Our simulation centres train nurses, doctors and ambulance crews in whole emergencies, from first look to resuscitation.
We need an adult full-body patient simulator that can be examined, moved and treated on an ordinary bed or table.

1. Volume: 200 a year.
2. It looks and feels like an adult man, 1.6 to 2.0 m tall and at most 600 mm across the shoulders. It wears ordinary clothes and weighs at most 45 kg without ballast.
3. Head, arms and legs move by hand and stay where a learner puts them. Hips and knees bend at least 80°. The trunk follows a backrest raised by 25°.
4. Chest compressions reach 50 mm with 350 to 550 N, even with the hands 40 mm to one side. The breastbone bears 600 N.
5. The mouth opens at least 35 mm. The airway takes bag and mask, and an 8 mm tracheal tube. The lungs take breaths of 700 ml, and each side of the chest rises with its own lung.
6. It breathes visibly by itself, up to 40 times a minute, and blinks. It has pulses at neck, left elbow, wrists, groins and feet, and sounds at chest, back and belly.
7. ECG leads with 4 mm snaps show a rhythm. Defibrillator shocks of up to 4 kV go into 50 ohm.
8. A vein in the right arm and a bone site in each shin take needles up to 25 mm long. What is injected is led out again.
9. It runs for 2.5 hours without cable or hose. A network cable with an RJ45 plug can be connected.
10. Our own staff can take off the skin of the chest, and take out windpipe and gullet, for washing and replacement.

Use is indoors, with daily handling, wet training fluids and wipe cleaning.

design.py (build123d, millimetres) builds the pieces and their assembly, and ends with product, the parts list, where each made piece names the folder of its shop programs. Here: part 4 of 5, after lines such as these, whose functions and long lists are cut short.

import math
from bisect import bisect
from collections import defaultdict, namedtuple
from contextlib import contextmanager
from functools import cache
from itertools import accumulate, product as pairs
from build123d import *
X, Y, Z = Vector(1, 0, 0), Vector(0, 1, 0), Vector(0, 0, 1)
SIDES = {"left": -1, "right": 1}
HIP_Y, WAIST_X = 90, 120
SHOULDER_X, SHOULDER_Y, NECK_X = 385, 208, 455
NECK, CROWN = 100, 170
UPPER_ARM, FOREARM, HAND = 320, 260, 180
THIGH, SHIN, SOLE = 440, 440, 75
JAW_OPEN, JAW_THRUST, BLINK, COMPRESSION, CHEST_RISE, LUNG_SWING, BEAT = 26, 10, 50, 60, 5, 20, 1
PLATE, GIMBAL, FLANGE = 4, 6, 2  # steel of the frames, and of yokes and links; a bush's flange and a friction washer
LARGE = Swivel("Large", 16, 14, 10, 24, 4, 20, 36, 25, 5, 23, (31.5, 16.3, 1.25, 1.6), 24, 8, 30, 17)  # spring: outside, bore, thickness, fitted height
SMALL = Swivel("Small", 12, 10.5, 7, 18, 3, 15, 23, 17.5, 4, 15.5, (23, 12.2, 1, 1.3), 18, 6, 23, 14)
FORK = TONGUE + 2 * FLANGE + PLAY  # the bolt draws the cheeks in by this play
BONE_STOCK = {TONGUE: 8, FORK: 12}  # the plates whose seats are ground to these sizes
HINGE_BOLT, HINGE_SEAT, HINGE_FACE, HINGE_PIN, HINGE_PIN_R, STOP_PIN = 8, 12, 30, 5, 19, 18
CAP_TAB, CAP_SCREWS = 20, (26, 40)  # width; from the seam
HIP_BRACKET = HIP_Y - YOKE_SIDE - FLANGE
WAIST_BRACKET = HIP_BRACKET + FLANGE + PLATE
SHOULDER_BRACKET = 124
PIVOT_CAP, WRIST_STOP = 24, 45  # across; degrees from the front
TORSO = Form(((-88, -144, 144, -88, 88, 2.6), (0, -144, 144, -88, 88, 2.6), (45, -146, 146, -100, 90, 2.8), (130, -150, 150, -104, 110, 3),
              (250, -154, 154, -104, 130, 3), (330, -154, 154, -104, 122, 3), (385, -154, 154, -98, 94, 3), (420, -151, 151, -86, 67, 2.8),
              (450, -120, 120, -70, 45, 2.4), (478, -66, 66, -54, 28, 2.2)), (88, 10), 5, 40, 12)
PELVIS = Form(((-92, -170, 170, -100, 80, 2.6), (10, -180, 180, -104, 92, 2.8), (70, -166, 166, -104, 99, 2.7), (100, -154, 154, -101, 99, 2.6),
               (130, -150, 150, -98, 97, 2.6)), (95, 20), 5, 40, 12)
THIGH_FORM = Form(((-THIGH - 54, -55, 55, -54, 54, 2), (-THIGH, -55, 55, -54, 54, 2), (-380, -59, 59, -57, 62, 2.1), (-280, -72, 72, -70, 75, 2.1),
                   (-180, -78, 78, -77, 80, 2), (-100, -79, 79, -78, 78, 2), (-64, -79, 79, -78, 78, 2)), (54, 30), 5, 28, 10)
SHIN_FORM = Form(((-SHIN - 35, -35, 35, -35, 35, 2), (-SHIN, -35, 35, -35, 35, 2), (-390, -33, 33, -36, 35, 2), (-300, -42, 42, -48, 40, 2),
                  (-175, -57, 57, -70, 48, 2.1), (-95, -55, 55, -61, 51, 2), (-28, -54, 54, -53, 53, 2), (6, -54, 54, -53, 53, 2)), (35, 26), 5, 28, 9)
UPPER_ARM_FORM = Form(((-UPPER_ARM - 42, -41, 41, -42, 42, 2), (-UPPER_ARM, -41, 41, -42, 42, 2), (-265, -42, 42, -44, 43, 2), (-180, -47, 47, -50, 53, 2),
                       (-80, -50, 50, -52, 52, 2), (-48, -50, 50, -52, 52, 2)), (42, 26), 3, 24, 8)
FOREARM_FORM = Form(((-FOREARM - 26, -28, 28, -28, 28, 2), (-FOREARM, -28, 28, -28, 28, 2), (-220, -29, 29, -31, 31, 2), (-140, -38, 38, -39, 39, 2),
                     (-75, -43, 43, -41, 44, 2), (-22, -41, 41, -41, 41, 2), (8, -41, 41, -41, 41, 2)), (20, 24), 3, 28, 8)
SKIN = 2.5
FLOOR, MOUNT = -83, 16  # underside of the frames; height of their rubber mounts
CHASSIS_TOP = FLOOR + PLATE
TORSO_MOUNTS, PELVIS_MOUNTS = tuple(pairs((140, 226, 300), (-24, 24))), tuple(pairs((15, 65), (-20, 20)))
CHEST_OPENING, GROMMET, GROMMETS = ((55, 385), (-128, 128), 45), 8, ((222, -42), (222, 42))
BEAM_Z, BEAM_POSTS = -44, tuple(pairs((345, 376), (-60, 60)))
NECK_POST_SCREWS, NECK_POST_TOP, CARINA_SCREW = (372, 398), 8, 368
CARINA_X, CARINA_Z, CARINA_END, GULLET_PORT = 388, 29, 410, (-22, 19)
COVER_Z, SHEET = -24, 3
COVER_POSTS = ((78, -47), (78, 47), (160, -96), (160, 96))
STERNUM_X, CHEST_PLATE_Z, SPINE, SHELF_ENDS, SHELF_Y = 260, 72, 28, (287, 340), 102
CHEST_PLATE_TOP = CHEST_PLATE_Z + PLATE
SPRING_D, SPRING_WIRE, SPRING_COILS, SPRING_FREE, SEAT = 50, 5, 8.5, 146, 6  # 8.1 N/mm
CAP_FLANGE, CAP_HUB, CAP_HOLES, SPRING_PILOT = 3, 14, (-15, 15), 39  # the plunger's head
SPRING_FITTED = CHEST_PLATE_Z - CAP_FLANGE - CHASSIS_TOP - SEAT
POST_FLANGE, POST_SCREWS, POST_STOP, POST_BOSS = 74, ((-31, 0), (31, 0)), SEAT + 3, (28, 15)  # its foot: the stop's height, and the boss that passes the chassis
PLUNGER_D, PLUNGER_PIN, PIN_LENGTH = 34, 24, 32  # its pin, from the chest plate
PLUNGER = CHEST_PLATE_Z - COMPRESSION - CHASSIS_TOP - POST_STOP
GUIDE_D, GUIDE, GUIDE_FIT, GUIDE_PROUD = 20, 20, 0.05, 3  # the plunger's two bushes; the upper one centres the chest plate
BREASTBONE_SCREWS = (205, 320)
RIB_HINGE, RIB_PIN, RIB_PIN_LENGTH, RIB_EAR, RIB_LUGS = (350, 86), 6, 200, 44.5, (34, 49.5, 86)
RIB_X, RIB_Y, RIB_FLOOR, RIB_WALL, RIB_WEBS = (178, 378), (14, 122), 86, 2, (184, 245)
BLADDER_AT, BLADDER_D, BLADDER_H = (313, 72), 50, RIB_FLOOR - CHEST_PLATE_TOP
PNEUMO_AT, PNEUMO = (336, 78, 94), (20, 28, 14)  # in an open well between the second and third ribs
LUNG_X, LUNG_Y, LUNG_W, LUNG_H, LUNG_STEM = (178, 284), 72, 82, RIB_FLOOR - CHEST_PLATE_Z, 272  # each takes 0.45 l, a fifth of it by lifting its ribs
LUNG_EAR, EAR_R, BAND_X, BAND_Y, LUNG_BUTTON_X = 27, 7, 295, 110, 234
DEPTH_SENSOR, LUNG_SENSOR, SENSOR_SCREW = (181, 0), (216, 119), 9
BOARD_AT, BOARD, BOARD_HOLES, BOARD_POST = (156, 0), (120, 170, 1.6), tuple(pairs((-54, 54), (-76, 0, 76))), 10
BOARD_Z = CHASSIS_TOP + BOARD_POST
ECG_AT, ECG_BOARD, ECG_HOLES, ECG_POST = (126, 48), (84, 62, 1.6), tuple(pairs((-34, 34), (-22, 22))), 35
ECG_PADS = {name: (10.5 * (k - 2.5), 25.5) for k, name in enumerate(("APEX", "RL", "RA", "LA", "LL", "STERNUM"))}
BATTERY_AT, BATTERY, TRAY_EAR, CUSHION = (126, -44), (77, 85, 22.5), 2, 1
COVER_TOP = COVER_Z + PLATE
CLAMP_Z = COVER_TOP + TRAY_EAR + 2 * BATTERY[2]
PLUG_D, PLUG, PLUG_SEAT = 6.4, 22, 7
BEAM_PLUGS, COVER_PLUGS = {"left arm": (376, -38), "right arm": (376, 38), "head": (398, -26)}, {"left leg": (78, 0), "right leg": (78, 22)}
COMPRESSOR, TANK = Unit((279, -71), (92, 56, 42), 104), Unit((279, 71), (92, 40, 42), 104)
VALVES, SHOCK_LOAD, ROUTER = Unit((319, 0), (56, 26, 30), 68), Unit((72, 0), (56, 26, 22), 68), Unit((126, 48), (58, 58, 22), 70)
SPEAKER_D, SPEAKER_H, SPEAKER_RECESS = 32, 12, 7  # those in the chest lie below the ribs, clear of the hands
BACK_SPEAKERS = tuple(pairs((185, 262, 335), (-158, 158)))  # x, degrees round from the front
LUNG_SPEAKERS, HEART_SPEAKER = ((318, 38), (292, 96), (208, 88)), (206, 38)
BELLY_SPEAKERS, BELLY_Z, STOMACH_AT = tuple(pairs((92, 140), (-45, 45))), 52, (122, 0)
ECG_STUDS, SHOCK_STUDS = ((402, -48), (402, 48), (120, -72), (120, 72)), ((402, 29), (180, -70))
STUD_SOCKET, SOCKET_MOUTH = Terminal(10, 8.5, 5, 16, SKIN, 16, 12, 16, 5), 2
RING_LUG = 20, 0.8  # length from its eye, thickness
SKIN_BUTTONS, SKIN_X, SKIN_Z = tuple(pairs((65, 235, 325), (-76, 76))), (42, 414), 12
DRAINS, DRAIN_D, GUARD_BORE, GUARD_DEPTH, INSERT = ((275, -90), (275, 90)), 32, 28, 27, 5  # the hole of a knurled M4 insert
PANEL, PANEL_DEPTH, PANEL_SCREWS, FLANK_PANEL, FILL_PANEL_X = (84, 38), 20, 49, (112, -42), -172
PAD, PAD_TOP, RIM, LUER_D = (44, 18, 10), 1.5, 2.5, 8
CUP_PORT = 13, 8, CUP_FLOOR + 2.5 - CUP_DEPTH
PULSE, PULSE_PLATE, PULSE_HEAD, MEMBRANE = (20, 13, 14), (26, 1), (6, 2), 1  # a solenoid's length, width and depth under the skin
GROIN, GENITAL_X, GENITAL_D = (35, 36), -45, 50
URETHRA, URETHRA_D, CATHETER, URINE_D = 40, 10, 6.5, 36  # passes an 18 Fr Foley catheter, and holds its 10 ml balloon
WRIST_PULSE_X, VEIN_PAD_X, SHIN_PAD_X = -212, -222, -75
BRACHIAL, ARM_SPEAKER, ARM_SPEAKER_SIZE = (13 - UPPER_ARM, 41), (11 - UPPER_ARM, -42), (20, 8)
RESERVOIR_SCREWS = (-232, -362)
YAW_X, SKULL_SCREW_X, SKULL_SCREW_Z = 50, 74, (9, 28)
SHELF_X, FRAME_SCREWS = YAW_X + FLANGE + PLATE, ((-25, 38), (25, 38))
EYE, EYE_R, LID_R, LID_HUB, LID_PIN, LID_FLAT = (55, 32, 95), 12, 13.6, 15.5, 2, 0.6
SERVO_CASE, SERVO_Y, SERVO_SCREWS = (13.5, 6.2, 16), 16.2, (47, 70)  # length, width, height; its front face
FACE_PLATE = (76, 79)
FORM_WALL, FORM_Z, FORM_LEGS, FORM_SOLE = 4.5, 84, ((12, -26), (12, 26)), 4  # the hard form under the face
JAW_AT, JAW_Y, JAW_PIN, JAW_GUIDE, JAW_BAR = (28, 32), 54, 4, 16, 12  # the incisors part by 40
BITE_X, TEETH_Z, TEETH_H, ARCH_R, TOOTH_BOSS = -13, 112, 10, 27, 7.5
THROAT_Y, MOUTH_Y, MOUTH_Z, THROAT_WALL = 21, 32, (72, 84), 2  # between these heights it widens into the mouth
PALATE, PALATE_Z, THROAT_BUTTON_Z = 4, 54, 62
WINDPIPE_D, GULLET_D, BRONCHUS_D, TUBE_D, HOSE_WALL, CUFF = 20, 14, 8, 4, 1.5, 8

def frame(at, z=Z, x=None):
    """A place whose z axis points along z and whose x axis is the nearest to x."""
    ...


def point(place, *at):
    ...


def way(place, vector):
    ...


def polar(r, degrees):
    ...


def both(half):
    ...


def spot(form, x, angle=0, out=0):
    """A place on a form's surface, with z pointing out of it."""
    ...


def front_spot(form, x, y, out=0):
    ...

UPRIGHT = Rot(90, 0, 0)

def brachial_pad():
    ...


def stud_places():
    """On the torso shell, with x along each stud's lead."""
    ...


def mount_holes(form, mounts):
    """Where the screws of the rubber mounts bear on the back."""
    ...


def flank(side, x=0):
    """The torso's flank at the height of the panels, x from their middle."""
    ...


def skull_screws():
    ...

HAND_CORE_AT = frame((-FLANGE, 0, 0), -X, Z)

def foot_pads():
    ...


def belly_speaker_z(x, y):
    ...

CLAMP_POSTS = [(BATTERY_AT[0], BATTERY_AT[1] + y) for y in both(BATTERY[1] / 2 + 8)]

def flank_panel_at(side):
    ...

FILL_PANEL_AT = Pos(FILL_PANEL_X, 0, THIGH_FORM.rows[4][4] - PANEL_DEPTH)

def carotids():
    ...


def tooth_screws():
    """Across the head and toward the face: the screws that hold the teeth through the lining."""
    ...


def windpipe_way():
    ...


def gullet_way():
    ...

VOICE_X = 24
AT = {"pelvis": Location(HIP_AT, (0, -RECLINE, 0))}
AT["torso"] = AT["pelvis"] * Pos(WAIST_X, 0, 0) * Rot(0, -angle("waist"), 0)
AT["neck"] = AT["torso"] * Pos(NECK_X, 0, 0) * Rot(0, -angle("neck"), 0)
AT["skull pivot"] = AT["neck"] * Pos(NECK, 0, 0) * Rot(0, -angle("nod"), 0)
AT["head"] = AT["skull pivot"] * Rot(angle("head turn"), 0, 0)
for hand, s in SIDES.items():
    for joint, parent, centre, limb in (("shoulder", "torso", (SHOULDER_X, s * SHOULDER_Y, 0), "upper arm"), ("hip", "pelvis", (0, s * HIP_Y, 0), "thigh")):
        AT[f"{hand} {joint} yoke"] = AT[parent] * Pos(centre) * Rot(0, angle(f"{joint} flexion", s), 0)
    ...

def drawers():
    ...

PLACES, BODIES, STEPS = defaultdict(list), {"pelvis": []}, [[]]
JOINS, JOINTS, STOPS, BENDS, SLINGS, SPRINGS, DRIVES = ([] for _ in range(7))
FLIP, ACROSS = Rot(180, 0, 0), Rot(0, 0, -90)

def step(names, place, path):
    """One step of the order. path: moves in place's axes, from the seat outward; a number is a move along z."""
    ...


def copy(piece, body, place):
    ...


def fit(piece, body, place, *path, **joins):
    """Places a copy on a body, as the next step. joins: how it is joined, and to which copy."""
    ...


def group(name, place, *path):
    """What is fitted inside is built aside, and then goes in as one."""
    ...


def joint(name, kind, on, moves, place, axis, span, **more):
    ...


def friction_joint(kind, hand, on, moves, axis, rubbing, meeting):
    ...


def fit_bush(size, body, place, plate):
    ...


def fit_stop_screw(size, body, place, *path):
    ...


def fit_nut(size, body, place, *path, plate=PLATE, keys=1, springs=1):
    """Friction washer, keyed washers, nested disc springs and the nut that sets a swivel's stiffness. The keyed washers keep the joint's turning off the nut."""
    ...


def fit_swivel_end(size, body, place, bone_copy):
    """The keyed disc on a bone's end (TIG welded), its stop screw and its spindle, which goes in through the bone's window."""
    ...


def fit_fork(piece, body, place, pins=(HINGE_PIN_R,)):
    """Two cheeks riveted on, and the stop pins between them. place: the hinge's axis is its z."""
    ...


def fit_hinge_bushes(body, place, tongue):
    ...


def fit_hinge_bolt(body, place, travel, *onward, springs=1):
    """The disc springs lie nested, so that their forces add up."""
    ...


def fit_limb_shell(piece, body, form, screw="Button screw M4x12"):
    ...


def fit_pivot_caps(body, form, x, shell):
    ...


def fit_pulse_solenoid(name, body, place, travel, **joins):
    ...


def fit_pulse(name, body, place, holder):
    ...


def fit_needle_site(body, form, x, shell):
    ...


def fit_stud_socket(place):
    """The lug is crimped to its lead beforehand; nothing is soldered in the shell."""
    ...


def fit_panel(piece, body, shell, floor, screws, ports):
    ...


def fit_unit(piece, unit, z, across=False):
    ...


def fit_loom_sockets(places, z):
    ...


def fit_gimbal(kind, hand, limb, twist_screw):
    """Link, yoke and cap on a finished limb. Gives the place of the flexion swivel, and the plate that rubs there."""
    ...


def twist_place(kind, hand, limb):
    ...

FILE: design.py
def build_leg(hand, bracket):
    side, thigh, shin, foot = SIDES[hand], f"{hand} thigh", f"{hand} shin", f"{hand} foot"
    knee, ankle = AT[thigh] * Pos(-THIGH, 0, 0) * UPRIGHT, AT[foot] * UPRIGHT * Rot(0, 0, 180)
    with group(f"{hand} leg", AT["pelvis"], (0, side * 28, 0), (-250, side * 40, 40)):
        femur = fit("Thigh bone", thigh, AT[thigh] * UPRIGHT)
        twist_screw = fit_swivel_end(LARGE, thigh, twist_place("hip", hand, "thigh"), femur)
        knee_cheek, knee_pin = fit_fork("Hinge cheek", thigh, knee)
        if side > 0:
            fit("Reservoir", thigh, AT[thigh] * frame((sum(RESERVOIR_SCREWS) / 2, BONE_STOCK[FORK] / 2, 0), Y), 40)
            for x in RESERVOIR_SCREWS:
                fit("Cap screw M4x8", thigh, AT[thigh] * frame((x, BONE_STOCK[FORK] / 2 + 3, 0), Y), 50)
        thigh_copy = fit_limb_shell(f"{hand.title()} thigh shell", thigh, THIGH_FORM, "Countersunk screw M4x12")
        if side > 0:
            fit_panel("Fill panel", thigh, thigh_copy, FILL_PANEL_AT, [spot(THIGH_FORM, FILL_PANEL_X + x) for x in both(PANEL_SCREWS)], [("Coupling", "Small nut")] * 2)
        with group(f"{hand} lower leg", AT[shin], (-120, 0, 0)):
            tibia = fit("Shin bone", shin, AT[shin] * UPRIGHT)
            knee_bush, ankle_bush = (fit_hinge_bushes(shin, place, tibia) for place in (knee, ankle))
            shin_copy = fit_limb_shell("Shin shell", shin, SHIN_FORM, "Countersunk screw M4x12")
            fit_needle_site(shin, SHIN_FORM, SHIN_PAD_X, shin_copy)
            with group(foot, AT[shin], (-80, 0, -20)):
                core = fit("Foot core", foot, AT[foot] * UPRIGHT)
                ankle_cheek, ankle_pin = fit_fork("Hinge cheek", foot, ankle)
                flesh = fit(f"{hand.title()} foot", foot, AT[foot], (-90, 0, 0), glue=core)
                for k, place in enumerate(foot_pads()):
                    fit_pulse(f"{foot} {k + 1}", foot, AT[foot] * place, flesh)
            fit_hinge_bolt(foot, ankle, 70)
            fit_pivot_caps(shin, SHIN_FORM, -SHIN, shin_copy)
        fit_hinge_bolt(thigh, knee, 90, springs=3)
        fit_pivot_caps(thigh, THIGH_FORM, -THIGH, thigh_copy)
        flexion, yoke_copy = fit_gimbal("hip", hand, "thigh", twist_screw)
        flexion_screw = fit_stop_screw(LARGE, f"{hand} hip yoke", flexion)
    fit_nut(LARGE, f"{hand} hip yoke", flexion, 23, tuple(way(flexion.inverse() * AT["pelvis"], (200, 0, 0))), keys=2, springs=4)
    friction_joint("hip flexion", hand, "pelvis", f"{hand} hip yoke", Y, [bracket[hand], yoke_copy], [flexion_screw, "Pelvis frame-1"])
    friction_joint("knee", hand, thigh, shin, -Y, [knee_bush, knee_cheek], [knee_pin, tibia])
    friction_joint("ankle", hand, shin, foot, -Y, [ankle_bush, ankle_cheek], [ankle_pin, tibia])


def build_arm(hand, bracket):
    side, upper, fore, palm, yoke_body = SIDES[hand], f"{hand} upper arm", f"{hand} forearm", f"{hand} hand", f"{hand} shoulder yoke"
    elbow, wrist = AT[upper] * Pos(-UPPER_ARM, 0, 0) * UPRIGHT, AT[fore] * frame((-FOREARM, 0, 0), -X, Z) * Rot(0, 0, WRIST_STOP)
    with group(f"{hand} arm", AT["torso"], (0, side * 200, 0)):
        humerus = fit("Upper arm bone", upper, AT[upper] * UPRIGHT)
        twist_screw = fit_swivel_end(LARGE, upper, twist_place("shoulder", hand, "upper arm"), humerus)
        cheek, pin = fit_fork("Hinge cheek", upper, elbow)
        upper_copy = fit_limb_shell(f"{hand.title()} upper arm shell", upper, UPPER_ARM_FORM)
        if side < 0:
            fit_pulse("left elbow", upper, AT[upper] * brachial_pad() * Rot(0, 0, 180), upper_copy)
            fit("Elbow speaker", upper, AT[upper] * spot(UPPER_ARM_FORM, *ARM_SPEAKER, -0.5), 25, glue=upper_copy)
        else:
            fit_needle_site(upper, UPPER_ARM_FORM, VEIN_PAD_X, upper_copy)
        with group(fore, AT[fore], (-100, 0, 0)):
            ulna = fit("Forearm bone", fore, AT[fore] * UPRIGHT)
            wrist_screw = fit_swivel_end(SMALL, fore, wrist, ulna)
            disc = f"Small keyed disc-{len(PLACES['Small keyed disc'])}"
            elbow_bush = fit_hinge_bushes(fore, elbow, ulna)
            fit_pulse(f"{hand} wrist", fore, AT[fore] * spot(FOREARM_FORM, WRIST_PULSE_X) * Rot(0, 0, 180), fit_limb_shell("Forearm shell", fore, FOREARM_FORM))
            with group(f"{palm} core", wrist, 40):
                core = fit("Hand core", palm, AT[palm] * HAND_CORE_AT)
                wrist_bush = fit_bush(SMALL, palm, wrist, core)
            fit_nut(SMALL, fore, wrist, 80)
            fit(f"{hand.title()} hand", palm, AT[palm], (-80, 0, 0), glue=core, snap=core)
        fit_hinge_bolt(upper, elbow, 80)
        fit_pivot_caps(upper, UPPER_ARM_FORM, -UPPER_ARM, upper_copy)
        flexion, stop_disc = fit_gimbal("shoulder", hand, "upper arm", twist_screw)
        flexion_screw = fit_stop_screw(LARGE, yoke_body, flexion)
    fit_nut(LARGE, yoke_body, flexion, 30, *(tuple(way(flexion.inverse() * AT["torso"], move)) for move in ((-70, 0, 0), (0, 0, 200))))
    friction_joint("shoulder flexion", hand, "torso", yoke_body, Y, [bracket[hand], stop_disc], [flexion_screw, "Shoulder beam-1"])
    friction_joint("elbow", hand, upper, fore, Y, [elbow_bush, cheek], [pin, ulna])
    friction_joint("wrist", hand, fore, palm, (side, 0, 0), [wrist_bush, disc], [wrist_screw, core])


def fit_frame_mounts(body, form, mounts):
    for place in mount_holes(form, mounts):
        fit("Button screw M5x25", body, AT[body] * place, 30)

def build_pelvis():
    at = AT["pelvis"]
    shell = fit("Pelvis shell", "pelvis", at)
    for x, y in PELVIS_MOUNTS:
        fit("Rubber mount", "pelvis", at * Pos(x, y, FLOOR - MOUNT), 20, (150, 0, 0))
    with group("pelvis frame", at, (200, 0, 0)):
        channel = fit("Pelvis frame", "pelvis", at * Pos(0, 0, FLOOR) * ACROSS)
        hips, waist = ({hand: fit_bush(LARGE, "pelvis", at * frame((x, side * (HIP_BRACKET + FLANGE), 0), Y * -side), channel) for hand, side in SIDES.items()} for x in (0, WAIST_X))
    fit_frame_mounts("pelvis", PELVIS, PELVIS_MOUNTS)
    for hand, side in SIDES.items():
        build_leg(hand, hips)
        fit_pulse(f"{hand} groin", "pelvis", at * Pos(front_spot(PELVIS, GROIN[0], side * GROIN[1]).position + Z * RIM), shell)  # square to its window
    mound = at * spot(PELVIS, GENITAL_X)
    with group("genital module", mound, 90):
        valve = fit("Catheter valve", "pelvis", mound, -30, press=fit("Genital module", "pelvis", mound, press=shell))
        fit("Urinary bladder", "pelvis", mound, -30, glue=valve)
    return waist


def build_trunk(waist_bushes):
    at = AT["torso"]
    with group("trunk", at, (150, 0, 0)):
        shell = fit("Torso shell", "torso", at)
        for where in BACK_SPEAKERS:
            fit("Speaker", "torso", at * spot(TORSO, *where, -0.5), 25, glue=shell)
        for where in DRAINS:
            place = at * frame(spot(TORSO, *where).position, way(spot(TORSO, *where), Z), -Z)
            fit("Drain insert", "torso", place * Pos(0, 0, 1), 25, press=fit("Drain guard", "torso", place, 35, glue=shell))
        for place in stud_places():
            fit_stud_socket(place)
        for where in SKIN_BUTTONS:
            fit("Shell insert", "torso", at * spot(TORSO, *where), 20, press=shell)
        for x, y in TORSO_MOUNTS:
            fit("Rubber mount", "torso", at * Pos(x, y, FLOOR - MOUNT), 250)
        chassis = fit("Torso chassis", "torso", at * Pos(0, 0, FLOOR) * ACROSS, 35, (0, -480, 0))
        fit_frame_mounts("torso", TORSO, TORSO_MOUNTS)
        for x, y in GROMMETS:
            fit("Grommet", "torso", at * Pos(x, y, FLOOR), 250, snap=chassis)
    for side in SIDES.values():
        place = at * frame((0, side * (WAIST_BRACKET - PLATE), 0), Y * -side, X)
        out = (120, 0, 0), tuple(way(place.inverse() * at, (0, 0, 200)))
        screw = fit_stop_screw(LARGE, "torso", place, *out)
        fit("Large spindle", "torso", place * Pos(0, 0, -PLATE), -32, *out)
        fit_nut(LARGE, "torso", place, 22, *out)
    friction_joint("waist", "", "pelvis", "torso", -Y, [waist_bushes["left"], chassis], [screw, "Pelvis frame-1"])
    fit_panel("Power panel", "torso", shell, flank_panel_at(1), [flank(1, x) for x in both(PANEL_SCREWS)], [("Supply jack", "Jack nut"), ("Power button", "Small nut")])
    fit_panel("Air panel", "torso", shell, flank_panel_at(-1), [flank(-1, x) for x in both(PANEL_SCREWS)], [("Coupling", "Small nut")] * 3)

    for x, y in BEAM_POSTS:
        fit("Standoff M4x35", "torso", at * Pos(x, y, CHASSIS_TOP), 10, (-20, 0, 0), 250)
    with group("shoulder girdle", at, 5, (-160, 0, 0), 200):
        beam = fit("Shoulder beam", "torso", at * Pos(0, 0, BEAM_Z) * ACROSS)
        shoulders = {hand: fit_bush(LARGE, "torso", at * frame((SHOULDER_X, side * (SHOULDER_BRACKET + FLANGE), 0), Y * -side), beam) for hand, side in SIDES.items()}
        sockets = fit_loom_sockets(BEAM_PLUGS, BEAM_Z)
        post = fit("Neck post", "torso", at * UPRIGHT, (0, 60, 0))
        for x in NECK_POST_SCREWS:
            fit("Button screw M4x12", "torso", at * Pos(x, 0, BEAM_Z) * FLIP, 20)
        neck_bush = fit_hinge_bushes("torso", AT["neck"] * UPRIGHT, post)
        fit("Relief valve", "torso", at * Pos(CARINA_X, 0, CARINA_Z + 17), 20, glue=fit("Carina", "torso", at, 40))
        fit("Button screw M4x12", "torso", at * Pos(CARINA_SCREW, 0, NECK_POST_TOP + 4), 40)
    for x, y in BEAM_POSTS:
        fit("Cap screw M4x10", "torso", at * Pos(x, y, BEAM_Z + PLATE), 200)
    for hand in SIDES:
        build_arm(hand, shoulders)
    build_neck(post, neck_bush)
    return sockets


def build_neck(post, neck_bush):
    at = AT["neck"]
    with group("neck", at, (120, 0, 0)):
        collar = fit("Neck collar", "neck", at)
        neck_link, low_pin, high_pin = fit_fork("Neck link", "neck", at * UPRIGHT, (HINGE_PIN_R, NECK - HINGE_PIN_R))
        for hand, place in zip(SIDES, carotids()):
            fit_pulse_solenoid(f"{hand} carotid", "neck", at * place, 20, glue=collar)
    fit_hinge_bolt("neck", at * UPRIGHT, 31, (140, 40, 0), springs=2)
    head_bush, pivot = build_head()
    fit_hinge_bolt("neck", at * Pos(NECK, 0, 0) * UPRIGHT, 80)
    friction_joint("neck", "", "torso", "neck", -Y, [neck_bush, neck_link], [low_pin, post])
    friction_joint("nod", "", "neck", "skull pivot", -Y, [head_bush, neck_link], [high_pin, pivot])
    # Each hose snaps into the throat as into the carina, and pulls out for washing; its folds open and shut with the neck
    for piece, (points, _) in (("Windpipe", windpipe_way()), ("Gullet", gullet_way())):
        hose = fit(piece, "torso", AT["torso"], "threaded", snap="Carina-1")
        SPRINGS.append({"copy": hose, "from": ["torso", point(AT["torso"], *points[0])], "to": ["head", point(AT["torso"], *points[-1])]})
    skin = fit("Neck skin", "neck", at, "opened", press=collar)  # stretched over the head and onto the collar: press
    # Scalp and face are stretched on, and their buttons are pushed through the skull one by one
    fit("Scalp", "head", AT["head"], "opened", snap="Skull-1")
    face = fit("Face skin", "head", AT["head"], "opened", snap="Skull-1")
    JOINS.append([face, "Throat-1", "snap"])
    BENDS.extend([soft, hard] for soft in (face, "Throat-1") for hard in ("Jaw-1", "Teeth-2"))
    BENDS.extend(["Throat-1", screw] for screw in BODIES["jaw"][-len(tooth_screws()):])
    BENDS.append([skin, "Jaw-1"])  # the open jaw presses on its free edge


def build_head():
    at, yaw = AT["head"], AT["skull pivot"] * frame((YAW_X, 0, 0), X, Y)
    with group("head", at, (150, 0, 0)):
        pivot = fit("Skull pivot", "skull pivot", AT["skull pivot"] * UPRIGHT)
        screw = fit_swivel_end(SMALL, "skull pivot", yaw, pivot)
        disc = f"Small keyed disc-{len(PLACES['Small keyed disc'])}"
        nod_bush = fit_hinge_bushes("skull pivot", AT["skull pivot"] * UPRIGHT, pivot)
        with group("skull bracket", yaw, 40):
            bracket = fit("Skull bracket", "head", at * frame((YAW_X + FLANGE, 0, 0), X, Y))
            yaw_bush = fit_bush(SMALL, "head", yaw, bracket)
        fit_nut(SMALL, "skull pivot", yaw, 40)
        with group("face", at, 150):
            build_face(at)
        for y, z in FRAME_SCREWS:
            fit("Cap screw M4x8", "head", at * frame((SHELF_X + 4, y, z), X), 40)
        fit("Skull", "head", at, (120, 0, 0))
        for place in skull_screws():
            fit("Countersunk screw M4x8", "head", at * place, 20)
        fit("Face form", "head", at, 60)
        for leg in FORM_LEGS:
            fit("Button screw M3x8", "head", at * Pos(*leg, FACE_PLATE[1] + FORM_SOLE), 50)
    friction_joint("head turn", "", "skull pivot", "head", X, [yaw_bush, disc], [screw, bracket])
    return nod_bush, pivot


def fit_teeth(body, place):
    with group(f"{body} teeth", place, (0, 50, 0)):
        teeth = fit("Teeth", body, place)
        for at in tooth_screws():
            fit("Small insert", body, place * Pos(*at) * FLIP, 10, press=teeth)
    for at in tooth_screws():
        fit("Button screw M3x10", body, place * Pos(*at, -THROAT_WALL - PALATE) * FLIP, *((11, (0, -40, 0)) if body == "head" else (40,)))
    return teeth


def build_face(at):
    carrier = fit("Face frame", "head", at)
    for leg in FORM_LEGS:
        fit("Small insert", "head", at * Pos(*leg, FACE_PLATE[1]), 40, press=carrier)
    for hand, side in SIDES.items():
        eye, lid = at * Pos(EYE[0], side * EYE[1], EYE[2]), f"{hand} eyelid"
        fit("Eye", "head", eye, 40, glue=carrier)
        case = at * frame((EYE[0], side * SERVO_Y, EYE[2]), Y * side)
        with group(lid, at, 40):
            servo = [copy("Lid servo", "head", case), copy("Lid rotor", lid, case)]
            step(servo, at, [])
            fit(f"{hand.title()} eyelid", lid, eye, (0, side * 10, 0), glue=servo[1])
        fit("Lid pin", "head", eye * frame((0, side * (EYE_R + 0.8), 0), Y * side), 15, glue=carrier)
        joint(lid, "hinge", "head", lid, eye, -Y, [0, BLINK])
        DRIVES.append({"joint": lid, "by": servo, "rated": 0.005, "peak": 0.015, "speed": 600})  # its gears hold the lid shut without current
    top = at * Pos(0, 0, EYE[2] + SERVO_CASE[1] / 2)
    fit("Servo clamp", "head", top, 20)
    for x in SERVO_SCREWS:
        fit("Small tapping screw", "head", top * Pos(x, 0, 2), 20)
    fit("Voice speaker", "head", at * Pos(VOICE_X, 0, FACE_PLATE[1] + 2), 50, glue=carrier)
    seats = [at * frame((x, side * JAW_Y, JAW_AT[1]), Y * side) for x in (JAW_AT[0], JAW_AT[0] - JAW_GUIDE) for side in (-1, 1)]
    with group("jaw bone", at, (-120, 0, 0)):
        jaw = fit("Jaw", "jaw", at)
        for seat in seats:
            fit("Small insert", "jaw", seat, 10, press=jaw)
    pins = [fit("Jaw pin", "jaw", seat, 20) for seat in seats]
    throat = fit("Throat", "head", at, "threaded", snap=carrier)
    fit("Tongue", "head", at, (4, 0, 0), 70, glue=throat)
    upper, lower = (fit_teeth(body, at * frame((BITE_X - side * TEETH_H, 0, 0), X * side, Y * side)) for body, side in (("head", -1), ("jaw", 1)))
    joint("jaw", "turn-slide", "head", "jaw", at * Pos(JAW_AT[0], 0, JAW_AT[1]), Z, {"slide": [0, JAW_THRUST], "turn": [0, JAW_OPEN]}, about=way(at, -Y), holds_by="hand")
    STOPS.extend({"joint": f"jaw.{move}", "at": value, "between": between} for move, value, between in (
        ("slide", 0, [pins[0], carrier]), ("slide", JAW_THRUST, [pins[0], carrier]), ("turn", 0, [lower, upper]), ("turn", JAW_OPEN, [pins[2], carrier])))


def build_services(sockets):
    """Air, power and boards, on the chassis and over it."""
    at = AT["torso"]
    fit_unit("Compressor", COMPRESSOR, CHASSIS_TOP)
    fit_unit("Air tank", TANK, CHASSIS_TOP)
    fit_unit("Valve block", VALVES, CHASSIS_TOP, across=True)
    fit_unit("Shock load", SHOCK_LOAD, CHASSIS_TOP, across=True)
    board = at * Pos(*BOARD_AT, BOARD_Z)
    for x, y in BOARD_HOLES:
        fit("Standoff M3x10", "torso", board * Pos(x, y, -BOARD_POST), 250)
    fit("Base board", "torso", board, 250)
    for x, y in BOARD_HOLES:
        fit("Cap screw M3x6", "torso", board * Pos(x, y, BOARD[2]), 250)
    for x, y in COVER_POSTS:
        fit("Standoff M4x55", "torso", at * Pos(x, y, CHASSIS_TOP), 250)
    with group("splash cover", at, 200):
        fit("Splash cover", "torso", at * Pos(0, 0, COVER_Z))
        sockets |= fit_loom_sockets(COVER_PLUGS, COVER_Z)
        fit("Distance sensor", "torso", at * Pos(*DEPTH_SENSOR, COVER_TOP), 20)
        fit("Cap screw M3x6", "torso", at * Pos(*DEPTH_SENSOR, COVER_TOP) * Pos(0, SENSOR_SCREW, 2), 20)
    for x, y in COVER_POSTS:
        fit("Cap screw M4x10", "torso", at * Pos(x, y, COVER_TOP), 200)
    for name, (socket, place) in sockets.items():
        fit("Loom plug", "torso", place, 12, (-50 if name in BEAM_PLUGS else 50, 0, 0), 200, snap=socket)
    fit_unit("Router", ROUTER, COVER_TOP)
    ecg = at * Pos(*ECG_AT, COVER_TOP + ECG_POST)
    for x, y in ECG_HOLES:
        fit("Nylon standoff", "torso", ecg * Pos(x, y, -ECG_POST), 200)
    fit("ECG board", "torso", ecg, 200)
    for x, y in ECG_HOLES:
        fit("Nylon screw", "torso", ecg * Pos(x, y, ECG_BOARD[2]), 200)
    fit("Battery tray", "torso", at * Pos(*BATTERY_AT, COVER_TOP), 200)
    for x, y in CLAMP_POSTS:
        fit("Standoff M4x45", "torso", at * Pos(x, y, COVER_TOP + TRAY_EAR), 200)
    for k in (2, 1):
        fit("Battery", "torso", at * Pos(*BATTERY_AT, CLAMP_Z - CUSHION - k * BATTERY[2]), 200)
    with group("battery clamp", at, 200):
        clamp = fit("Battery clamp", "torso", at * Pos(*BATTERY_AT, CLAMP_Z))
        fit("Battery cushion", "torso", at * Pos(*BATTERY_AT, CLAMP_Z - CUSHION), -20, glue=clamp)
    for x, y in CLAMP_POSTS:
        fit("Cap screw M4x8", "torso", at * Pos(x, y, CLAMP_Z + SHEET), 200)


def build_strut():
    at = AT["torso"] * Pos(STERNUM_X, 0, 0)
    seat, head = at * Pos(0, 0, CHASSIS_TOP + SEAT), at * Pos(0, 0, CHEST_PLATE_Z) * FLIP
    with group("compression strut", at, 250):
        plunger = fit("Plunger", "sternum", head)
        for z, travel in ((-GUIDE_PROUD, -30), (PLUNGER - GUIDE - 0.5, 30)):
            fit("Guide bush", "sternum", head * Pos(0, 0, z), travel, press=plunger)
        post = fit("Compression post", "torso", at * Pos(0, 0, CHASSIS_TOP + POST_STOP), -90)
        pin = fit("Plunger pin", "sternum", head * frame((0, -PIN_LENGTH / 2, PLUNGER_PIN), Y), 40, press=plunger)
        spring = fit("Compression spring", "torso", seat, -180)
        foot = fit("Post foot", "torso", at * Pos(0, 0, CHASSIS_TOP) * ACROSS, -40, press=post)
    for y, _ in POST_SCREWS:
        fit("Cap screw M4x10", "torso", seat * Pos(0, y, 0), 250)
    joint("sternum", "slide", "torso", "sternum", at, -Z, [0, COMPRESSION])
    STOPS.extend([{"joint": "sternum", "at": 0, "between": [pin, post]}, {"joint": "sternum", "at": COMPRESSION, "between": [plunger, foot]}])
    SPRINGS.append({"copy": spring, "from": ["torso", seat.position], "to": ["sternum", point(seat, 0, 0, SPRING_FITTED)]})


def build_lung(hand):
    """One side of the chest. Air blown into its lung lifts its ribs; the rise bladder does so when the patient breathes."""
    at, side, ribs, lung = AT["torso"], SIDES[hand], f"{hand} ribs", f"{hand} lung"
    stem, port = at * Pos(BLADDER_AT[0], side * BLADDER_AT[1], CHEST_PLATE_TOP), at * Pos(LUNG_STEM, side * LUNG_Y, CHEST_PLATE_Z)
    bladder = [copy("Rise bladder", "sternum", stem), copy("Rise bladder top", ribs, stem)]
    step(bladder, stem, [60])
    fit("Small nut", "sternum", stem * Pos(0, 0, -PLATE) * FLIP, 20)
    with group(lung, at, -60):
        fit(f"{hand.title()} lung plate", lung, at * Pos(0, side * LUNG_Y, CHEST_PLATE_Z - PLATE) * ACROSS)
        bag = [copy("Lung bag", lung, port), copy("Lung bag top", ribs, port)]
        step(bag, port, [40])
        fit("Small nut", lung, port * Pos(0, 0, -PLATE) * FLIP, 25)
    hook = at * Pos(BAND_X, side * BAND_Y, CHEST_PLATE_Z - PLATE)
    SPRINGS.append({"copy": fit("Compliance band", "sternum", hook, "opened"), "from": ["sternum", point(hook, 0, 0, 2 * PLATE)], "to": [lung, hook.position]})
    with group(ribs, at, 80):
        cage = fit(f"{hand.title()} rib plate", ribs, at, snap=bladder[1])
        for x, y in LUNG_SPEAKERS + (HEART_SPEAKER,) * (side < 0):
            fit("Speaker", ribs, at * front_spot(TORSO, x, side * y, -SPEAKER_RECESS), 25, glue=cage)
        fit("Pneumothorax bladder", ribs, at * Pos(PNEUMO_AT[0], side * PNEUMO_AT[1], PNEUMO_AT[2]), 40, press=cage)
        sensor = at * frame((LUNG_SENSOR[0], side * LUNG_SENSOR[1], RIB_FLOOR), -Z, -Y)
        fit("Distance sensor", ribs, sensor, 20)
        fit("Small tapping screw", ribs, sensor * Pos(0, SENSOR_SCREW, 2), 20)
    JOINS.append([cage, bag[1], "snap"])
    hinge = at * Pos(RIB_HINGE[0], side * LUNG_Y, RIB_HINGE[1])
    joint(lung, "hinge", "sternum", lung, hinge, -Y, [0, LUNG_SWING], holds_by="load")
    STOPS.extend({"joint": lung, "at": end, "between": [f"{hand.title()} lung plate-1", "Chest plate-1"]} for end in (0, LUNG_SWING))
    joint(f"{hand} chest rise", "hinge", "sternum", ribs, hinge, Y, [0, CHEST_RISE])
    DRIVES.append({"joint": f"{hand} chest rise", "by": bladder, "rated": 2.8, "peak": 3.4, "speed": 12})  # 50 and 60 kPa on 1550 mm2, 37 from the hinge


def build_chest():
    at = AT["torso"]
    with group("chest", at, 5, (-5, 0, 150)):
        fit("Chest plate", "sternum", at * Pos(0, 0, CHEST_PLATE_Z) * ACROSS)
        fit("Breastbone", "sternum", at, 40)
        for x in BREASTBONE_SCREWS:
            fit("Tapping screw", "sternum", at * Pos(x, 0, CHEST_PLATE_Z) * FLIP, 20)
        for hand in SIDES:
            build_lung(hand)
        fit("Rib pin", "sternum", at * frame((RIB_HINGE[0], -RIB_PIN_LENGTH / 2, RIB_HINGE[1]), Y), 240)
        fit("Set screw", "sternum", at * Pos(RIB_HINGE[0], 0, RIB_HINGE[1] - RIB_PIN / 2 - 12) * FLIP, 20)
    for x in CAP_HOLES:
        fit("Cap screw M5x16", "sternum", at * Pos(STERNUM_X + x, 0, CHEST_PLATE_TOP), 100)
    with group("belly", at, 100):
        pad = fit("Belly pad", "torso", at, snap="Torso shell-1")
        for x, y in BELLY_SPEAKERS:
            fit("Speaker", "torso", at * Pos(x, y, belly_speaker_z(x, y)), 40, glue=pad)
        fit("Stomach bag", "torso", at * Pos(*STOMACH_AT, BELLY_Z) * FLIP, 20, glue=pad)
    skin = fit("Chest skin", "torso", at, (-20, 0, 200))
    BENDS.extend([skin, f"{hand.title()} rib plate-1"] for hand in SIDES)
    for where in SKIN_BUTTONS:
        place = at * spot(TORSO, *where, SKIN + 1.5)
        fit("Skin button", "torso", place * FLIP, -10, (0, math.copysign(100, where[1]), 0))
        fit("Button screw M4x10", "torso", place, 12, (0, -math.copysign(100, where[1]), 0))
    # The leads stay on the sockets, so the studs unscrew by hand and the skin comes off
    for piece, studs in (("ECG stud", ECG_STUDS), ("Shock stud", SHOCK_STUDS)):
        for where in studs:
            fit(piece, "torso", at * spot(TORSO, *where, SKIN), 30)


TROUSER_PANELS, SLEEVE_PANELS = ("trouser shin", "trouser knee", "trouser thigh", "trouser seat"), ("cuff", "sleeve elbow", "sleeve", "sleeve head")


def dress():
    """The garments lie on chest and limbs; the panels over a joint fold with it."""
    front, fold, collar = copy("Shirt body", "torso", AT["torso"]), copy("Shirt waist", "torso", AT["torso"]), copy("Shirt collar", "torso", AT["neck"])
    tail = copy("Shirt tail", "pelvis", AT["torso"])
    trousers, shirt_parts = [copy(f"{hand.title()} trouser yoke", "pelvis", AT["pelvis"]) for hand in SIDES], [front, fold, collar, tail]
    SLINGS.append([fold, "pelvis", "torso"])
    JOINS.extend([[front, fold, "sew"], [front, collar, "sew"], [front, "Chest skin-1", "rests"], *([name, "Table top-1", "rests"] for name in (tail, *trousers))])
    for k, hand in enumerate(SIDES, 1):
        own = hand.title()
        for worn, panels, (far, near, trunk), place in ((trousers, TROUSER_PANELS, ("shin", "thigh", "pelvis"), AT["pelvis"]),
                                                        (shirt_parts, SLEEVE_PANELS, ("forearm", "upper arm", "torso"), AT[f"{hand} upper arm"])):
            worn += [copy(f"{own} {name}", f"{hand} {body}", place) for name, body in zip(panels, (far, near, near, near))]
            lower, bend, upper, root = worn[-4:]
            SLINGS.extend([[bend, f"{hand} {near}", f"{hand} {far}"], [root, trunk, f"{hand} {near}"]])
            JOINS.extend([[upper, bend, "sew"], [upper, root, "sew"], [upper, f"{own} {near} shell-1", "rests"], [lower, f"{far.title()} shell-{k}", "rests"]])
        pressed = {front: [f"Shoulder cap-{k}"], tail: [f"Hip cap-{k}", f"Hip link-{k}", *BODIES[f"{hand} hip"][-len(CAP_SCREWS):]],
                   f"{own} sleeve head-1": [f"Shoulder spacer-{k}", f"Shoulder spindle-{k}"], f"{own} trouser shin-1": [f"{own} foot-1"]}
        BENDS.extend([cloth, by] for cloth, names in pressed.items() for by in names)
    step(trousers, AT["pelvis"], ["opened"])
    step(shirt_parts, AT["torso"], ["opened"])


def build_table():
    parts = [copy("Table cabinet", "pelvis", Location()), copy("Table top", "pelvis", Location())]
    step(parts, Location(), [-400])  # the table stands, and the finished simulator is laid on it
    for piece, size, place in drawers():
        fit(piece, "pelvis", place, size[2] + 20, rests=parts[0])
    JOINS.append(["Pelvis shell-1", parts[1], "rests"])


def put_together():
    build_services(build_trunk(build_pelvis()))
    build_strut()
    build_chest()
    dress()
    build_table()


def from_the_pelvis_out(joints, body="pelvis"):
    return [each for first in joints if first["on"] == body for each in (first, *from_the_pelvis_out(joints, first["moves"]))]


def placed(piece, shape):
    return [place * shape for place in PLACES[piece]]


# ================================================================ cables and hoses
# Sockets of the base board, from its middle. The first row is plugged before the splash cover goes on; the others lie open until the chest goes in.
SOCKETS = {name: (x, y) for x, row in {
    -51: {"groins": -30, "shock load": -15, "battery 1": 14, "battery 2": 30, "charger": 45, "button": 58},
    25: {"cuff pressure": -62, "belly": -45, "left leg": -32, "depth sensor": -18, "right leg": 26, "ECG": 38, "router": 54, "tank pressure": 72},
    38: {"left lung": -62, "left chest": -48, "heart": -37, "neck": 20, "right chest": 48, "right lung": 62},
    51: {"compressor": -64, "left arm": -49, "left back": -34, "valves": -17, "head": 17, "right back": 34, "right arm": 45}}.items() for name, y in row.items()}
ECG_INLET = 0, -23.6
# The usual terminal of a part, and the way that its lead leaves
TERMINALS = {"Speaker": ((0, 0, -SPEAKER_H), -Z), "Pulse solenoid": ((-PULSE[0] / 2, 0, 1.7 - PULSE[2]), -X), "Ring lug": ((RING_LUG[0], 0, RING_LUG[1] / 2), X),
             "Voice speaker": ((0, 0, -SPEAKER_H), -Z), "Elbow speaker": ((0, 0, -ARM_SPEAKER_SIZE[1]), -Z),
             "Coupling": ((0, 0, -18), -Z), "Power button": ((0, 0, -18), -Z), "Supply jack": ((0, 0, -13), -Z), "Network socket": ((0, 0, -24), -Z),
             "Battery": ((-BATTERY[0] / 2, 20, 14), -X), "Router": ((-ROUTER.size[0] / 2, 0, 12), -X), "Distance sensor": ((0, -5, 4), -Y),
             "Lid servo": ((SERVO_CASE[0] - SERVO_CASE[1] / 2, 0, -6), X), "Rise bladder": ((6, 0, -12), X), "Pneumothorax bladder": ((PNEUMO[0] / 2, 0, 4), X),
             "Valve block": ((0, -VALVES.size[1] / 2, 7), -Y), "Shock load": ((0, SHOCK_LOAD.size[1] / 2, 12), Y), "Reservoir": ((57, 0, 20), X),
             "Compressor": ((-COMPRESSOR.size[0] / 2, 0, 24), -X), "Air tank": ((TANK.size[0] / 2, 0, 22), X), "Lung bag": ((5, 0, -15.5), X - Z / 3),
             "Stomach bag": ((36, 0, 7), X), "Urinary bladder": ((0, URINE_D / 2, -URETHRA - URINE_D / 2), Y), "Carina": ((CARINA_X, 0, CARINA_Z), Y),
             "Catch cup": ((0, *CUP_PORT[1:]), Y), "Luer port": ((0, 0, -12), -Z), "Loom socket": ((0, 0, -12), -Z), "Loom plug": ((0, 0, PLUG), Z),
             "ECG board": ((*ECG_INLET, ECG_BOARD[2]), Z)}
# A lead has two cores. A pack's cable has a third for its thermistor, and plugs in at the pack. A stud's has one, insulated for 10 kV.
CORES = {count: (round(1.15 * math.sqrt(count), 1), "dark grey rubber") for count in range(2, 7)}
LEAD, POWER, SHOCK = CORES[2], (3.5, "#b02820 rubber"), (3, "#e07818 rubber")
AIR, FLUID, AIRWAY = (TUBE_D, "#7fb2d9 plastic"), (TUBE_D, "#e8d9a0 plastic"), (BRONCHUS_D, "#c9706b plastic")
CUP_FEED, CUP_DRAIN = ((x, 0, 0) for x in both(CUP_PORT[0]))

# Kind, from, to, and the way between: a link, then points on it. An end is a socket or a part, with its shift and direction if they aren't the usual ones.
# In the trunk they pass beside or behind the space that the chest and its lung plates sweep.
RUNS = [
    (AIRWAY, ("Carina-1", (0, -20, 0), -Y), "Lung bag-1", "torso", (372, -72, 0)),
    (AIRWAY, ("Carina-1", (0, 20, 0)), "Lung bag-2", "torso", (372, 72, 0)),
    (AIRWAY, ("Carina-1", (9, -36, -10), -Y), ("Stomach bag-1", (-4, -12, 5), X + Z), "torso", (382, -81, -2), (243, -25, -33), (199, 12, -23), (177, 12, 0)),
    (AIR, ("Compressor-1", (82, 28, 11), Y), ("Air tank-1", (-18, -17.3, 10), Vector(0, *polar(1, 150)))),
    (AIR, ("Air tank-1", (-40, -20, 0), -Y), ("Valve block-1", (23, 26, 0), Y), "torso", (290, 30, -67)),
    (AIR, "Coupling-3", ("Air tank-1", (-78, -20, 0), -Y)),
    (AIR, ("Air tank-1", (-92, 0, 0), -X), "tank pressure", "torso", (207, 78, -52), (199, 77, -51), (187, 74, -55)),
    (AIR, "Coupling-5", "cuff pressure"),
    (AIR, "Coupling-4", ("Valve block-1", (-23, 26, 0), Y), "torso", (257, -41, -63)),
    (AIR, "Valve block-1", ("Carina-1", (9, 20, 0)), "torso", (416, 42, -37)),
    (AIR, ("Valve block-1", (-11, 0, 0)), "Rise bladder-1", "torso", (425, -75, -18), "sternum", (337, -72, 55)),
    (AIR, ("Valve block-1", (-22, 0, 0)), "Pneumothorax bladder-1", "torso", (413, -88, -49), "left ribs", (368, -80, 86)),
    (AIR, ("Valve block-1", (11, 0, 0)), "Rise bladder-2", "torso", (432, 85, -8), "sternum", (339, 72, 48)),
    (AIR, ("Valve block-1", (22, 0, 0)), "Pneumothorax bladder-2", "torso", (417, 58, -41), "right ribs", (366, 75, 83)),
    (FLUID, ("Reservoir-1", (0, 0, 6)), "Urinary bladder-1", "right thigh", (-171, 24, 4), (-108, 0, 2), (-72, 0, 2), "right hip yoke", (0, -22, 2), "pelvis",
     (0, 48, 2), (0, 32, 2), (-22, -11, 1), (-63, 37, -12)),
    (FLUID, "Coupling-1", ("Reservoir-1", (0, -14, -3))),
    (FLUID, "Coupling-2", ("Reservoir-1", (0, 14, -3)), "right thigh", (-174, 13, 9)),
    (FLUID, ("Catch cup-1", CUP_FEED), "Luer port-1", "left shin", (-112, 24, 16), (-140, 26, -10)),
    (FLUID, ("Catch cup-1", CUP_DRAIN), "Luer port-2", "left shin", (-80, 26, 12), (-112, 26, -10)),
    (FLUID, ("Catch cup-2", CUP_FEED), "Luer port-3", "right shin", (-112, 24, 16), (-140, 26, -10)),
    (FLUID, ("Catch cup-2", CUP_DRAIN), "Luer port-4", "right shin", (-80, 26, 12), (-112, 26, -10)),
    (FLUID, ("Catch cup-3", CUP_FEED), "Luer port-5", "right upper arm", (-212, 24, 8), (-168, 16, -5)),
    (FLUID, ("Catch cup-3", CUP_DRAIN), "Luer port-6", "right upper arm", (-185, 25, 20), (-140, 18, 2)),
    (POWER, "battery 1", "Battery-1", "torso", (67, -10, -20)),
    (POWER, "battery 2", "Battery-2", "torso", (63, -8, -9)),
    (POWER, "charger", "Supply jack-1"),
    (POWER, "button", "Power button-1"),
    (SHOCK, ("Shock load-1", (20, 0, 0)), "Ring lug-5", "torso", (49, 51, -29), (92, 62, -32), (181, 130, -22), (301, 136, -3), (409, 86, 4), (417, 74, 44)),
    (SHOCK, ("Shock load-1", (-20, 0, 0)), "Ring lug-6", "torso", (66, -66, -22), (160, -136, -6), (181, -140, 13)),
    (SHOCK, "STERNUM", ("Shock load-1", (20, 0, 4)), "torso", (46, 42, -16)),
    (SHOCK, "APEX", ("Shock load-1", (-20, 0, 4)), "torso", (94, 66, 32)),
    (SHOCK, "LA", "Ring lug-1", "torso", (140, 66, 33), (146, 1, 30), (166, -116, 40), (236, -136, 53), (365, -129, 63)),
    (SHOCK, "RA", "Ring lug-2", "torso", (152, 95, 38), (170, 116, 40), (236, 136, 53), (365, 129, 63)),
    (SHOCK, "LL", "Ring lug-3", "torso", (130, 1, 33), (101, -37, 36), (72, -121, 35), (85, -129, 33)),
    (SHOCK, "RL", "Ring lug-4", "torso", (107, 104, 23), (150, 124, 12), (163, 132, 25), (154, 134, 34)),
    (LEAD, "ECG", "ECG board-1", "torso", (168, 20, -9), (156, 15, 20)),
    (LEAD, "shock load", "Shock load-1", "torso", (50, -10, -48)),
    (CORES[4], "router", ("Router-1", (0, -12, 0)), "torso", (161, 41, 1), (115, 58, 12), (84, 52, 7)),
    (CORES[4], "Network socket-1", ("Router-1", (0, 12, 0)), "torso", (66, 73, -28)),
    (LEAD, "compressor", "Compressor-1"),
    (CORES[6], "valves", ("Valve block-1", (-11, 24, 15), Y), "torso", (268, -27, -55)),
    (CORES[3], "depth sensor", "Distance sensor-1"),
    (CORES[5], "left arm", "Loom socket-1"),
    (LEAD, "right arm", "Loom socket-2", "torso", (297, 42, -55)),
    (CORES[6], "head", "Loom socket-3", "torso", (208, 11, -57), (212, -7, -58), (220, -16, -68), (260, -29, -65), (340, -29, -53), (380, -25, -72)),
    (LEAD, "left leg", "Loom socket-4"),
    (LEAD, "right leg", "Loom socket-5", "torso", (92, 23, -49)),
    (CORES[5], "Loom plug-1", ("Pulse solenoid-7", (0, -3, 0)), "torso", (390, -79, -2), (385, -98, 0), (385, -128, 0), "left shoulder yoke", (0, 64, 0),
     (0, 22, 0), "left upper arm", (-52, 0, 0), (-88, 0, 0), (-142, 17, 1), (-242, 18, 14)),
    (LEAD, ("Pulse solenoid-7", (0, 3, 0)), "Elbow speaker-1", "left upper arm", (-278, 4, 23), (-293, -14, 19)),
    (LEAD, "Pulse solenoid-7", "Pulse solenoid-8", "left upper arm", (-268, 4, 19), (-282, -15, 10), (-320, -18, 0), "left forearm", (-48, -9, -1), (-119, -9, 5)),
    (LEAD, "Loom plug-2", "Pulse solenoid-9", "torso", (385, 98, 0), (385, 128, 0), "right shoulder yoke", (0, -64, 0), (0, -22, 0), "right upper arm",
     (-52, 0, 0), (-88, 0, 0), (-117, -8, 2), (-320, -18, 0), "right forearm", (-35, -11, -1), (-117, -8, 8)),
    (LEAD, "Loom plug-4", ("Pulse solenoid-1", (0, 1, 0)), "torso", (0, -9, 0), "pelvis", (0, -32, 0), "left hip yoke", (0, 22, 0), "left thigh", (-72, 0, 0),
     (-108, 0, 0), (-130, -7, -2), (-440, -20, 0), "left shin", (-69, -8, 2), (-342, -29, -1), (-445, -16, -7)),
    (LEAD, "Loom plug-5", ("Pulse solenoid-4", (0, 1, 0)), "torso", (0, 9, 0), "pelvis", (0, 32, -2.5), (0, 50, -2.5), "right hip yoke", (0, -22, -2.5),
     "right thigh", (-72, 0, -2.5), (-108, 0, -2.5), (-148, -11, -4), (-440, -20, 0), "right shin", (-45, -12, 2), (-361, -17, -4), "right foot",
     (-19, -14, 14)),
    (LEAD, ("Pulse solenoid-1", (0, -1, 0)), "Pulse solenoid-2", "left foot", (-21, -10, 24), (4, -1, 26), (-20, 11, 23)),
    (LEAD, ("Pulse solenoid-4", (0, -1, 0)), "Pulse solenoid-5", "right foot", (-29, -11, 33), (-26, -11, 25), (-25, 5, 20)),
    (LEAD, ("groins", (0, -1.25, 0)), "Pulse solenoid-3", "torso", (0, -3, 6), "pelvis", (15, -33, 81)),
    (LEAD, ("groins", (0, 1.25, 0)), "Pulse solenoid-6", "torso", (0, 3, 6), "pelvis", (19, 3, 84)),
    (CORES[6], "Loom plug-3", ("Lid servo-1", (0, 0, 3)), "torso", (443, -20, 2), "neck", (0, -19, 0), (100, -19, 0), "skull pivot", (39, 0, 0), (73, 0, 0),
     "head", (74, 0, 0)),
    (CORES[3], ("Lid servo-1", (0, 0, -2)), "Lid servo-2", "head", (75, -4, 95), (75, 6, 95)),
    (LEAD, "Lid servo-1", "Voice speaker-1", "head", (47, -23, 47)),
    (LEAD, ("neck", (0, -1.25, 0)), "Pulse solenoid-10", "torso", (249, -32, -45), (384, -27, -25), (405, -37, -10)),
    (LEAD, ("neck", (0, 1.25, 0)), "Pulse solenoid-11", "torso", (249, 32, -44), (384, 27, -23), (405, 37, -10)),
    (LEAD, "left back", ("Speaker-1", (6, 0, 0), X - Z), "torso", (231, -46, -52), (222, -42, -76), (222, -42, -85), (220, -47, -91)),
    (LEAD, ("Speaker-1", (0, 0, 0), X - Z), ("Speaker-3", (-2, 0, 0), -X - Z), "torso", (221, -58, -88)),
    (LEAD, ("Speaker-3", (2, 0, 0), X - Z), ("Speaker-5", (-2, 0, 0), -X - Z), "torso", (290, -58, -89)),
    (LEAD, "right back", ("Speaker-2", (6, 0, 0), X - Z), "torso", (232, 43, -53), (222, 42, -76), (222, 42, -85), (218, 56, -91)),
    (LEAD, ("Speaker-2", (0, 0, 0), X - Z), ("Speaker-4", (-2, 0, 0), -X - Z), "torso", (230, 59, -90)),
    (LEAD, ("Speaker-4", (2, 0, 0), X - Z), ("Speaker-6", (-2, 0, 0), -X - Z), "torso", (289, 58, -89)),
    (LEAD, "left chest", ("Speaker-7", (2, 0, 0)), "torso", (258, -45, -42), (345, -55, -31), (389, -63, -24), "left ribs", (374, -56, 83), (349, -61, 92)),
    (LEAD, ("Speaker-7", (-2, 0, 0)), ("Speaker-8", (2, 0, 0)), "left ribs", (304, -60, 91)),
    (LEAD, ("Speaker-8", (-2, 0, 0)), ("Speaker-9", (2, 0, 0)), "left ribs", (247, -84, 94)),
    (LEAD, "heart", "Speaker-10", "torso", (289, -42, -43), (402, -65, 1), "left ribs", (372, -64, 86), (316, -56, 104), (251, -52, 99)),
    (CORES[3], "left lung", "Distance sensor-2", "torso", (249, -93, -36), (392, -96, 4), "left ribs", (288, -120, 82)),
    (LEAD, "right chest", ("Speaker-11", (2, 0, 0)), "torso", (231, 48, -48), (360, 56, -35), (386, 60, -29), "right ribs", (370, 54, 85), (349, 61, 92)),
    (LEAD, ("Speaker-11", (-2, 0, 0)), ("Speaker-12", (2, 0, 0)), "right ribs", (302, 61, 91)),
    (LEAD, ("Speaker-12", (-2, 0, 0)), ("Speaker-13", (2, 0, 0)), "right ribs", (247, 83, 94)),
    (CORES[3], "right lung", "Distance sensor-3", "torso", (209, 75, -51), (392, 96, 8), "right ribs", (288, 120, 82)),
    (LEAD, "belly", ("Speaker-14", (-2, 0, 0)), "torso", (164, -44, 29), (93, -44, 56)),
    (LEAD, ("Speaker-14", (2, 0, 0)), ("Speaker-16", (-2, 0, 0)), "torso", (94, -46, 53), (139, -43, 53)),
    (LEAD, ("Speaker-16", (2, 0, 0)), ("Speaker-17", (2, 0, 0)), "torso", (141, -45, 51), (142, 43, 49)),

    (LEAD, ("Speaker-17", (-2, 0, 0)), ("Speaker-15", (2, 0, 0)), "torso", (139, 43, 53), (93, 44, 54)),
]


def terminal(end):
    """The link, the place and the outward direction of a run's end."""
    name, shift, *turned_to = (end, (0, 0, 0)) if isinstance(end, str) else end
    if name in SOCKETS:
        name, (at, out) = "Base board-1", ((*SOCKETS[name], BOARD[2]), Z)
    elif name in ECG_PADS:
        name, (at, out) = "ECG board-1", ((*ECG_PADS[name], ECG_BOARD[2]), Z)
    else:
        at, out = TERMINALS[name.rpartition("-")[0]]
    piece, _, k = name.rpartition("-")
    place = PLACES[piece][int(k) - 1]
    return next(body for body in BODIES if name in BODIES[body]), point(place, *Vector(at) + Vector(shift)), way(place, (*turned_to, out)[0].normalized())


def cable(kind, start, end, *between):
    first, last = terminal(start), terminal(end)
    stations = [first[:2]]
    for item in between:
        if isinstance(item, str):
            body = item
        else:
            stations.append((body, point(AT.get(body, AT["torso"]), *item)))
    stations.append(last[:2])
    legs = [b - a for (_, a), (_, b) in zip(stations, stations[1:])]
    headings = [first[2], *((a / a.dot(a) + b / b.dot(b)).normalized() for a, b in zip(legs, legs[1:])), -last[2]]
    return {"d": kind[0], "finish": kind[1], "through": [[*station, heading] for station, heading in zip(stations, headings)]}


# ================================================================ list of pieces
def thread(male, d, pitch, start, end):
    return {"male": male, "d": d, "pitch": pitch, "from": [0, 0, start], "to": [0, 0, end]}


def bought(name, material, finish, grams, **more):
    return {"bought": name, "material": material, "finish": finish, "grams": grams, **more}


def standoff(d, length):
    pitch = {3: 0.5, 4: 0.7}[d]
    return bought(f"hexagon spacer M{d} x {length:g}, male and female", "free-cutting steel 11SMnPb30", "zinc steel", round(d * d * length / 50),
                  threads=[thread(True, d, pitch, 0, -6), thread(False, d, pitch, length, length - 2.25 * d)])


BROWN, IVORY = "#684428 plastic", "#e8e2d0 plastic"
BELLOWS, LUNG = "flat air bellows actuator 50 mm, 0.6 bar, with a snap stud", "folded lung bag 0.6 l of welded film, with an M12x1 stem and a snap stud"
SOLENOID = "push solenoid actuator 20 x 13 x 12, 9 V 3 W at 25% duty, 3 N over 1 mm, with return spring and thermal fuse"
SERVO = "micro servo 1.7 g, 5 V 0.5 W, 0.015 N m, 0.08 s for 60 degrees"
TABLE = "examination table with sheet"
# The bent steel plates are of the cold-forming kind, S355MC, which folds at one thickness
# Face skin, throat and tongue are of 10 Shore A, so that about 20 N open the mouth; the other silicone pieces are of 40
MADE = {
    ("PVC", BROWN): ["Pelvis shell", "Torso shell", "Hip cap", "Left thigh shell", "Right thigh shell", "Shin shell", "Shoulder cap",
        "Left upper arm shell", "Right upper arm shell", "Forearm shell"],
    ("HDPE", IVORY): ["Skull"],
    ("foam", BROWN): ["Left hand", "Right hand", "Left foot", "Right foot"],
    ("foam", "#efe9cf plastic"): ["Belly pad"],
    ("silicone", BROWN): ["Face skin", "Neck skin", "Chest skin", "Pulse pad", "Needle pad", "Drain insert", "Genital module", "Pivot cap"],
    ("silicone", "#241a14 plastic"): ["Scalp"],
    ("silicone", "#c9706b plastic"): ["Throat", "Tongue"],
    ("structural steel S355", "zinc steel"): ["Pelvis frame", "Torso chassis", "Shoulder beam", "Skull bracket", "Hip yoke", "Hip link",
        "Shoulder yoke", "Shoulder link", "Thigh bone", "Shin bone", "Upper arm bone", "Forearm bone", "Neck post", "Neck link", "Skull pivot",
        "Foot core", "Hinge cheek", "Large keyed disc", "Small keyed disc", "Shoulder stop disc", "Large keyed washer", "Small keyed washer",
        "Shoulder spacer", "Chest plate", "Splash cover"],
    ("stainless steel 420", "stainless steel"): ["Large spindle", "Small spindle", "Shoulder spindle", "Hip spindle"],
    ("stainless steel 303", "stainless steel"): ["ECG stud", "Shock stud"],
    ("brass C360", "brass"): ["Stud socket"],
    ("hardened shaft steel", "steel"): ["Compression post"],
    ("aluminium 6061-T6", "aluminium"): ["Plunger", "Post foot"],
    ("acetal (POM)", "white plastic"): ["Large bush", "Small bush", "Hinge bush", "Large friction washer", "Small friction washer", "Skin button"],
    ("spring steel", "blackened steel"): ["Compression spring"],
    ("aluminium 5052-H32", "aluminium"): ["Left lung plate", "Right lung plate", "Battery clamp"],
    ("PA12", IVORY): ["Breastbone", "Left rib plate", "Right rib plate", "Battery tray", "Hand core", "Neck collar",
        "Face frame", "Face form", "Jaw", "Teeth", "Drain guard", "Servo clamp", "Socket anchor"],
    ("PA12", BROWN): ["Power panel", "Air panel", "Fill panel", "Left eyelid", "Right eyelid"],
    ("resin", IVORY): ["Catch cup", "Carina"],
    ("FR4", "green plastic"): ["Base board", "ECG board"],
}
# Where made pieces screw together
THREADS = {"ECG stud": [thread(True, 5, 0.8, -8, -1.5)], "Shock stud": [thread(True, 5, 0.8, -8, -1.5)],
           "Stud socket": [thread(False, STUD_SOCKET.bore, 0.8, SOCKET_MOUTH - STUD_SOCKET.head_h, STUD_SOCKET.length),
                           thread(True, STUD_SOCKET.d, 1, STUD_SOCKET.length, STUD_SOCKET.length - STUD_SOCKET.thread)]}
PIECES = {
    **{name: {"folder": name.lower().replace(" ", "_"), "material": material, "finish": finish, **({"threads": THREADS[name]} if name in THREADS else {})}
       for (material, finish), names in MADE.items() for name in names},
    "Large nut": {"bought": "ISO4035 M16x1"},
    "Small nut": {"bought": "ISO4035 M12x1"},
    "Terminal nut": {"bought": "ISO4035 M10x1"},
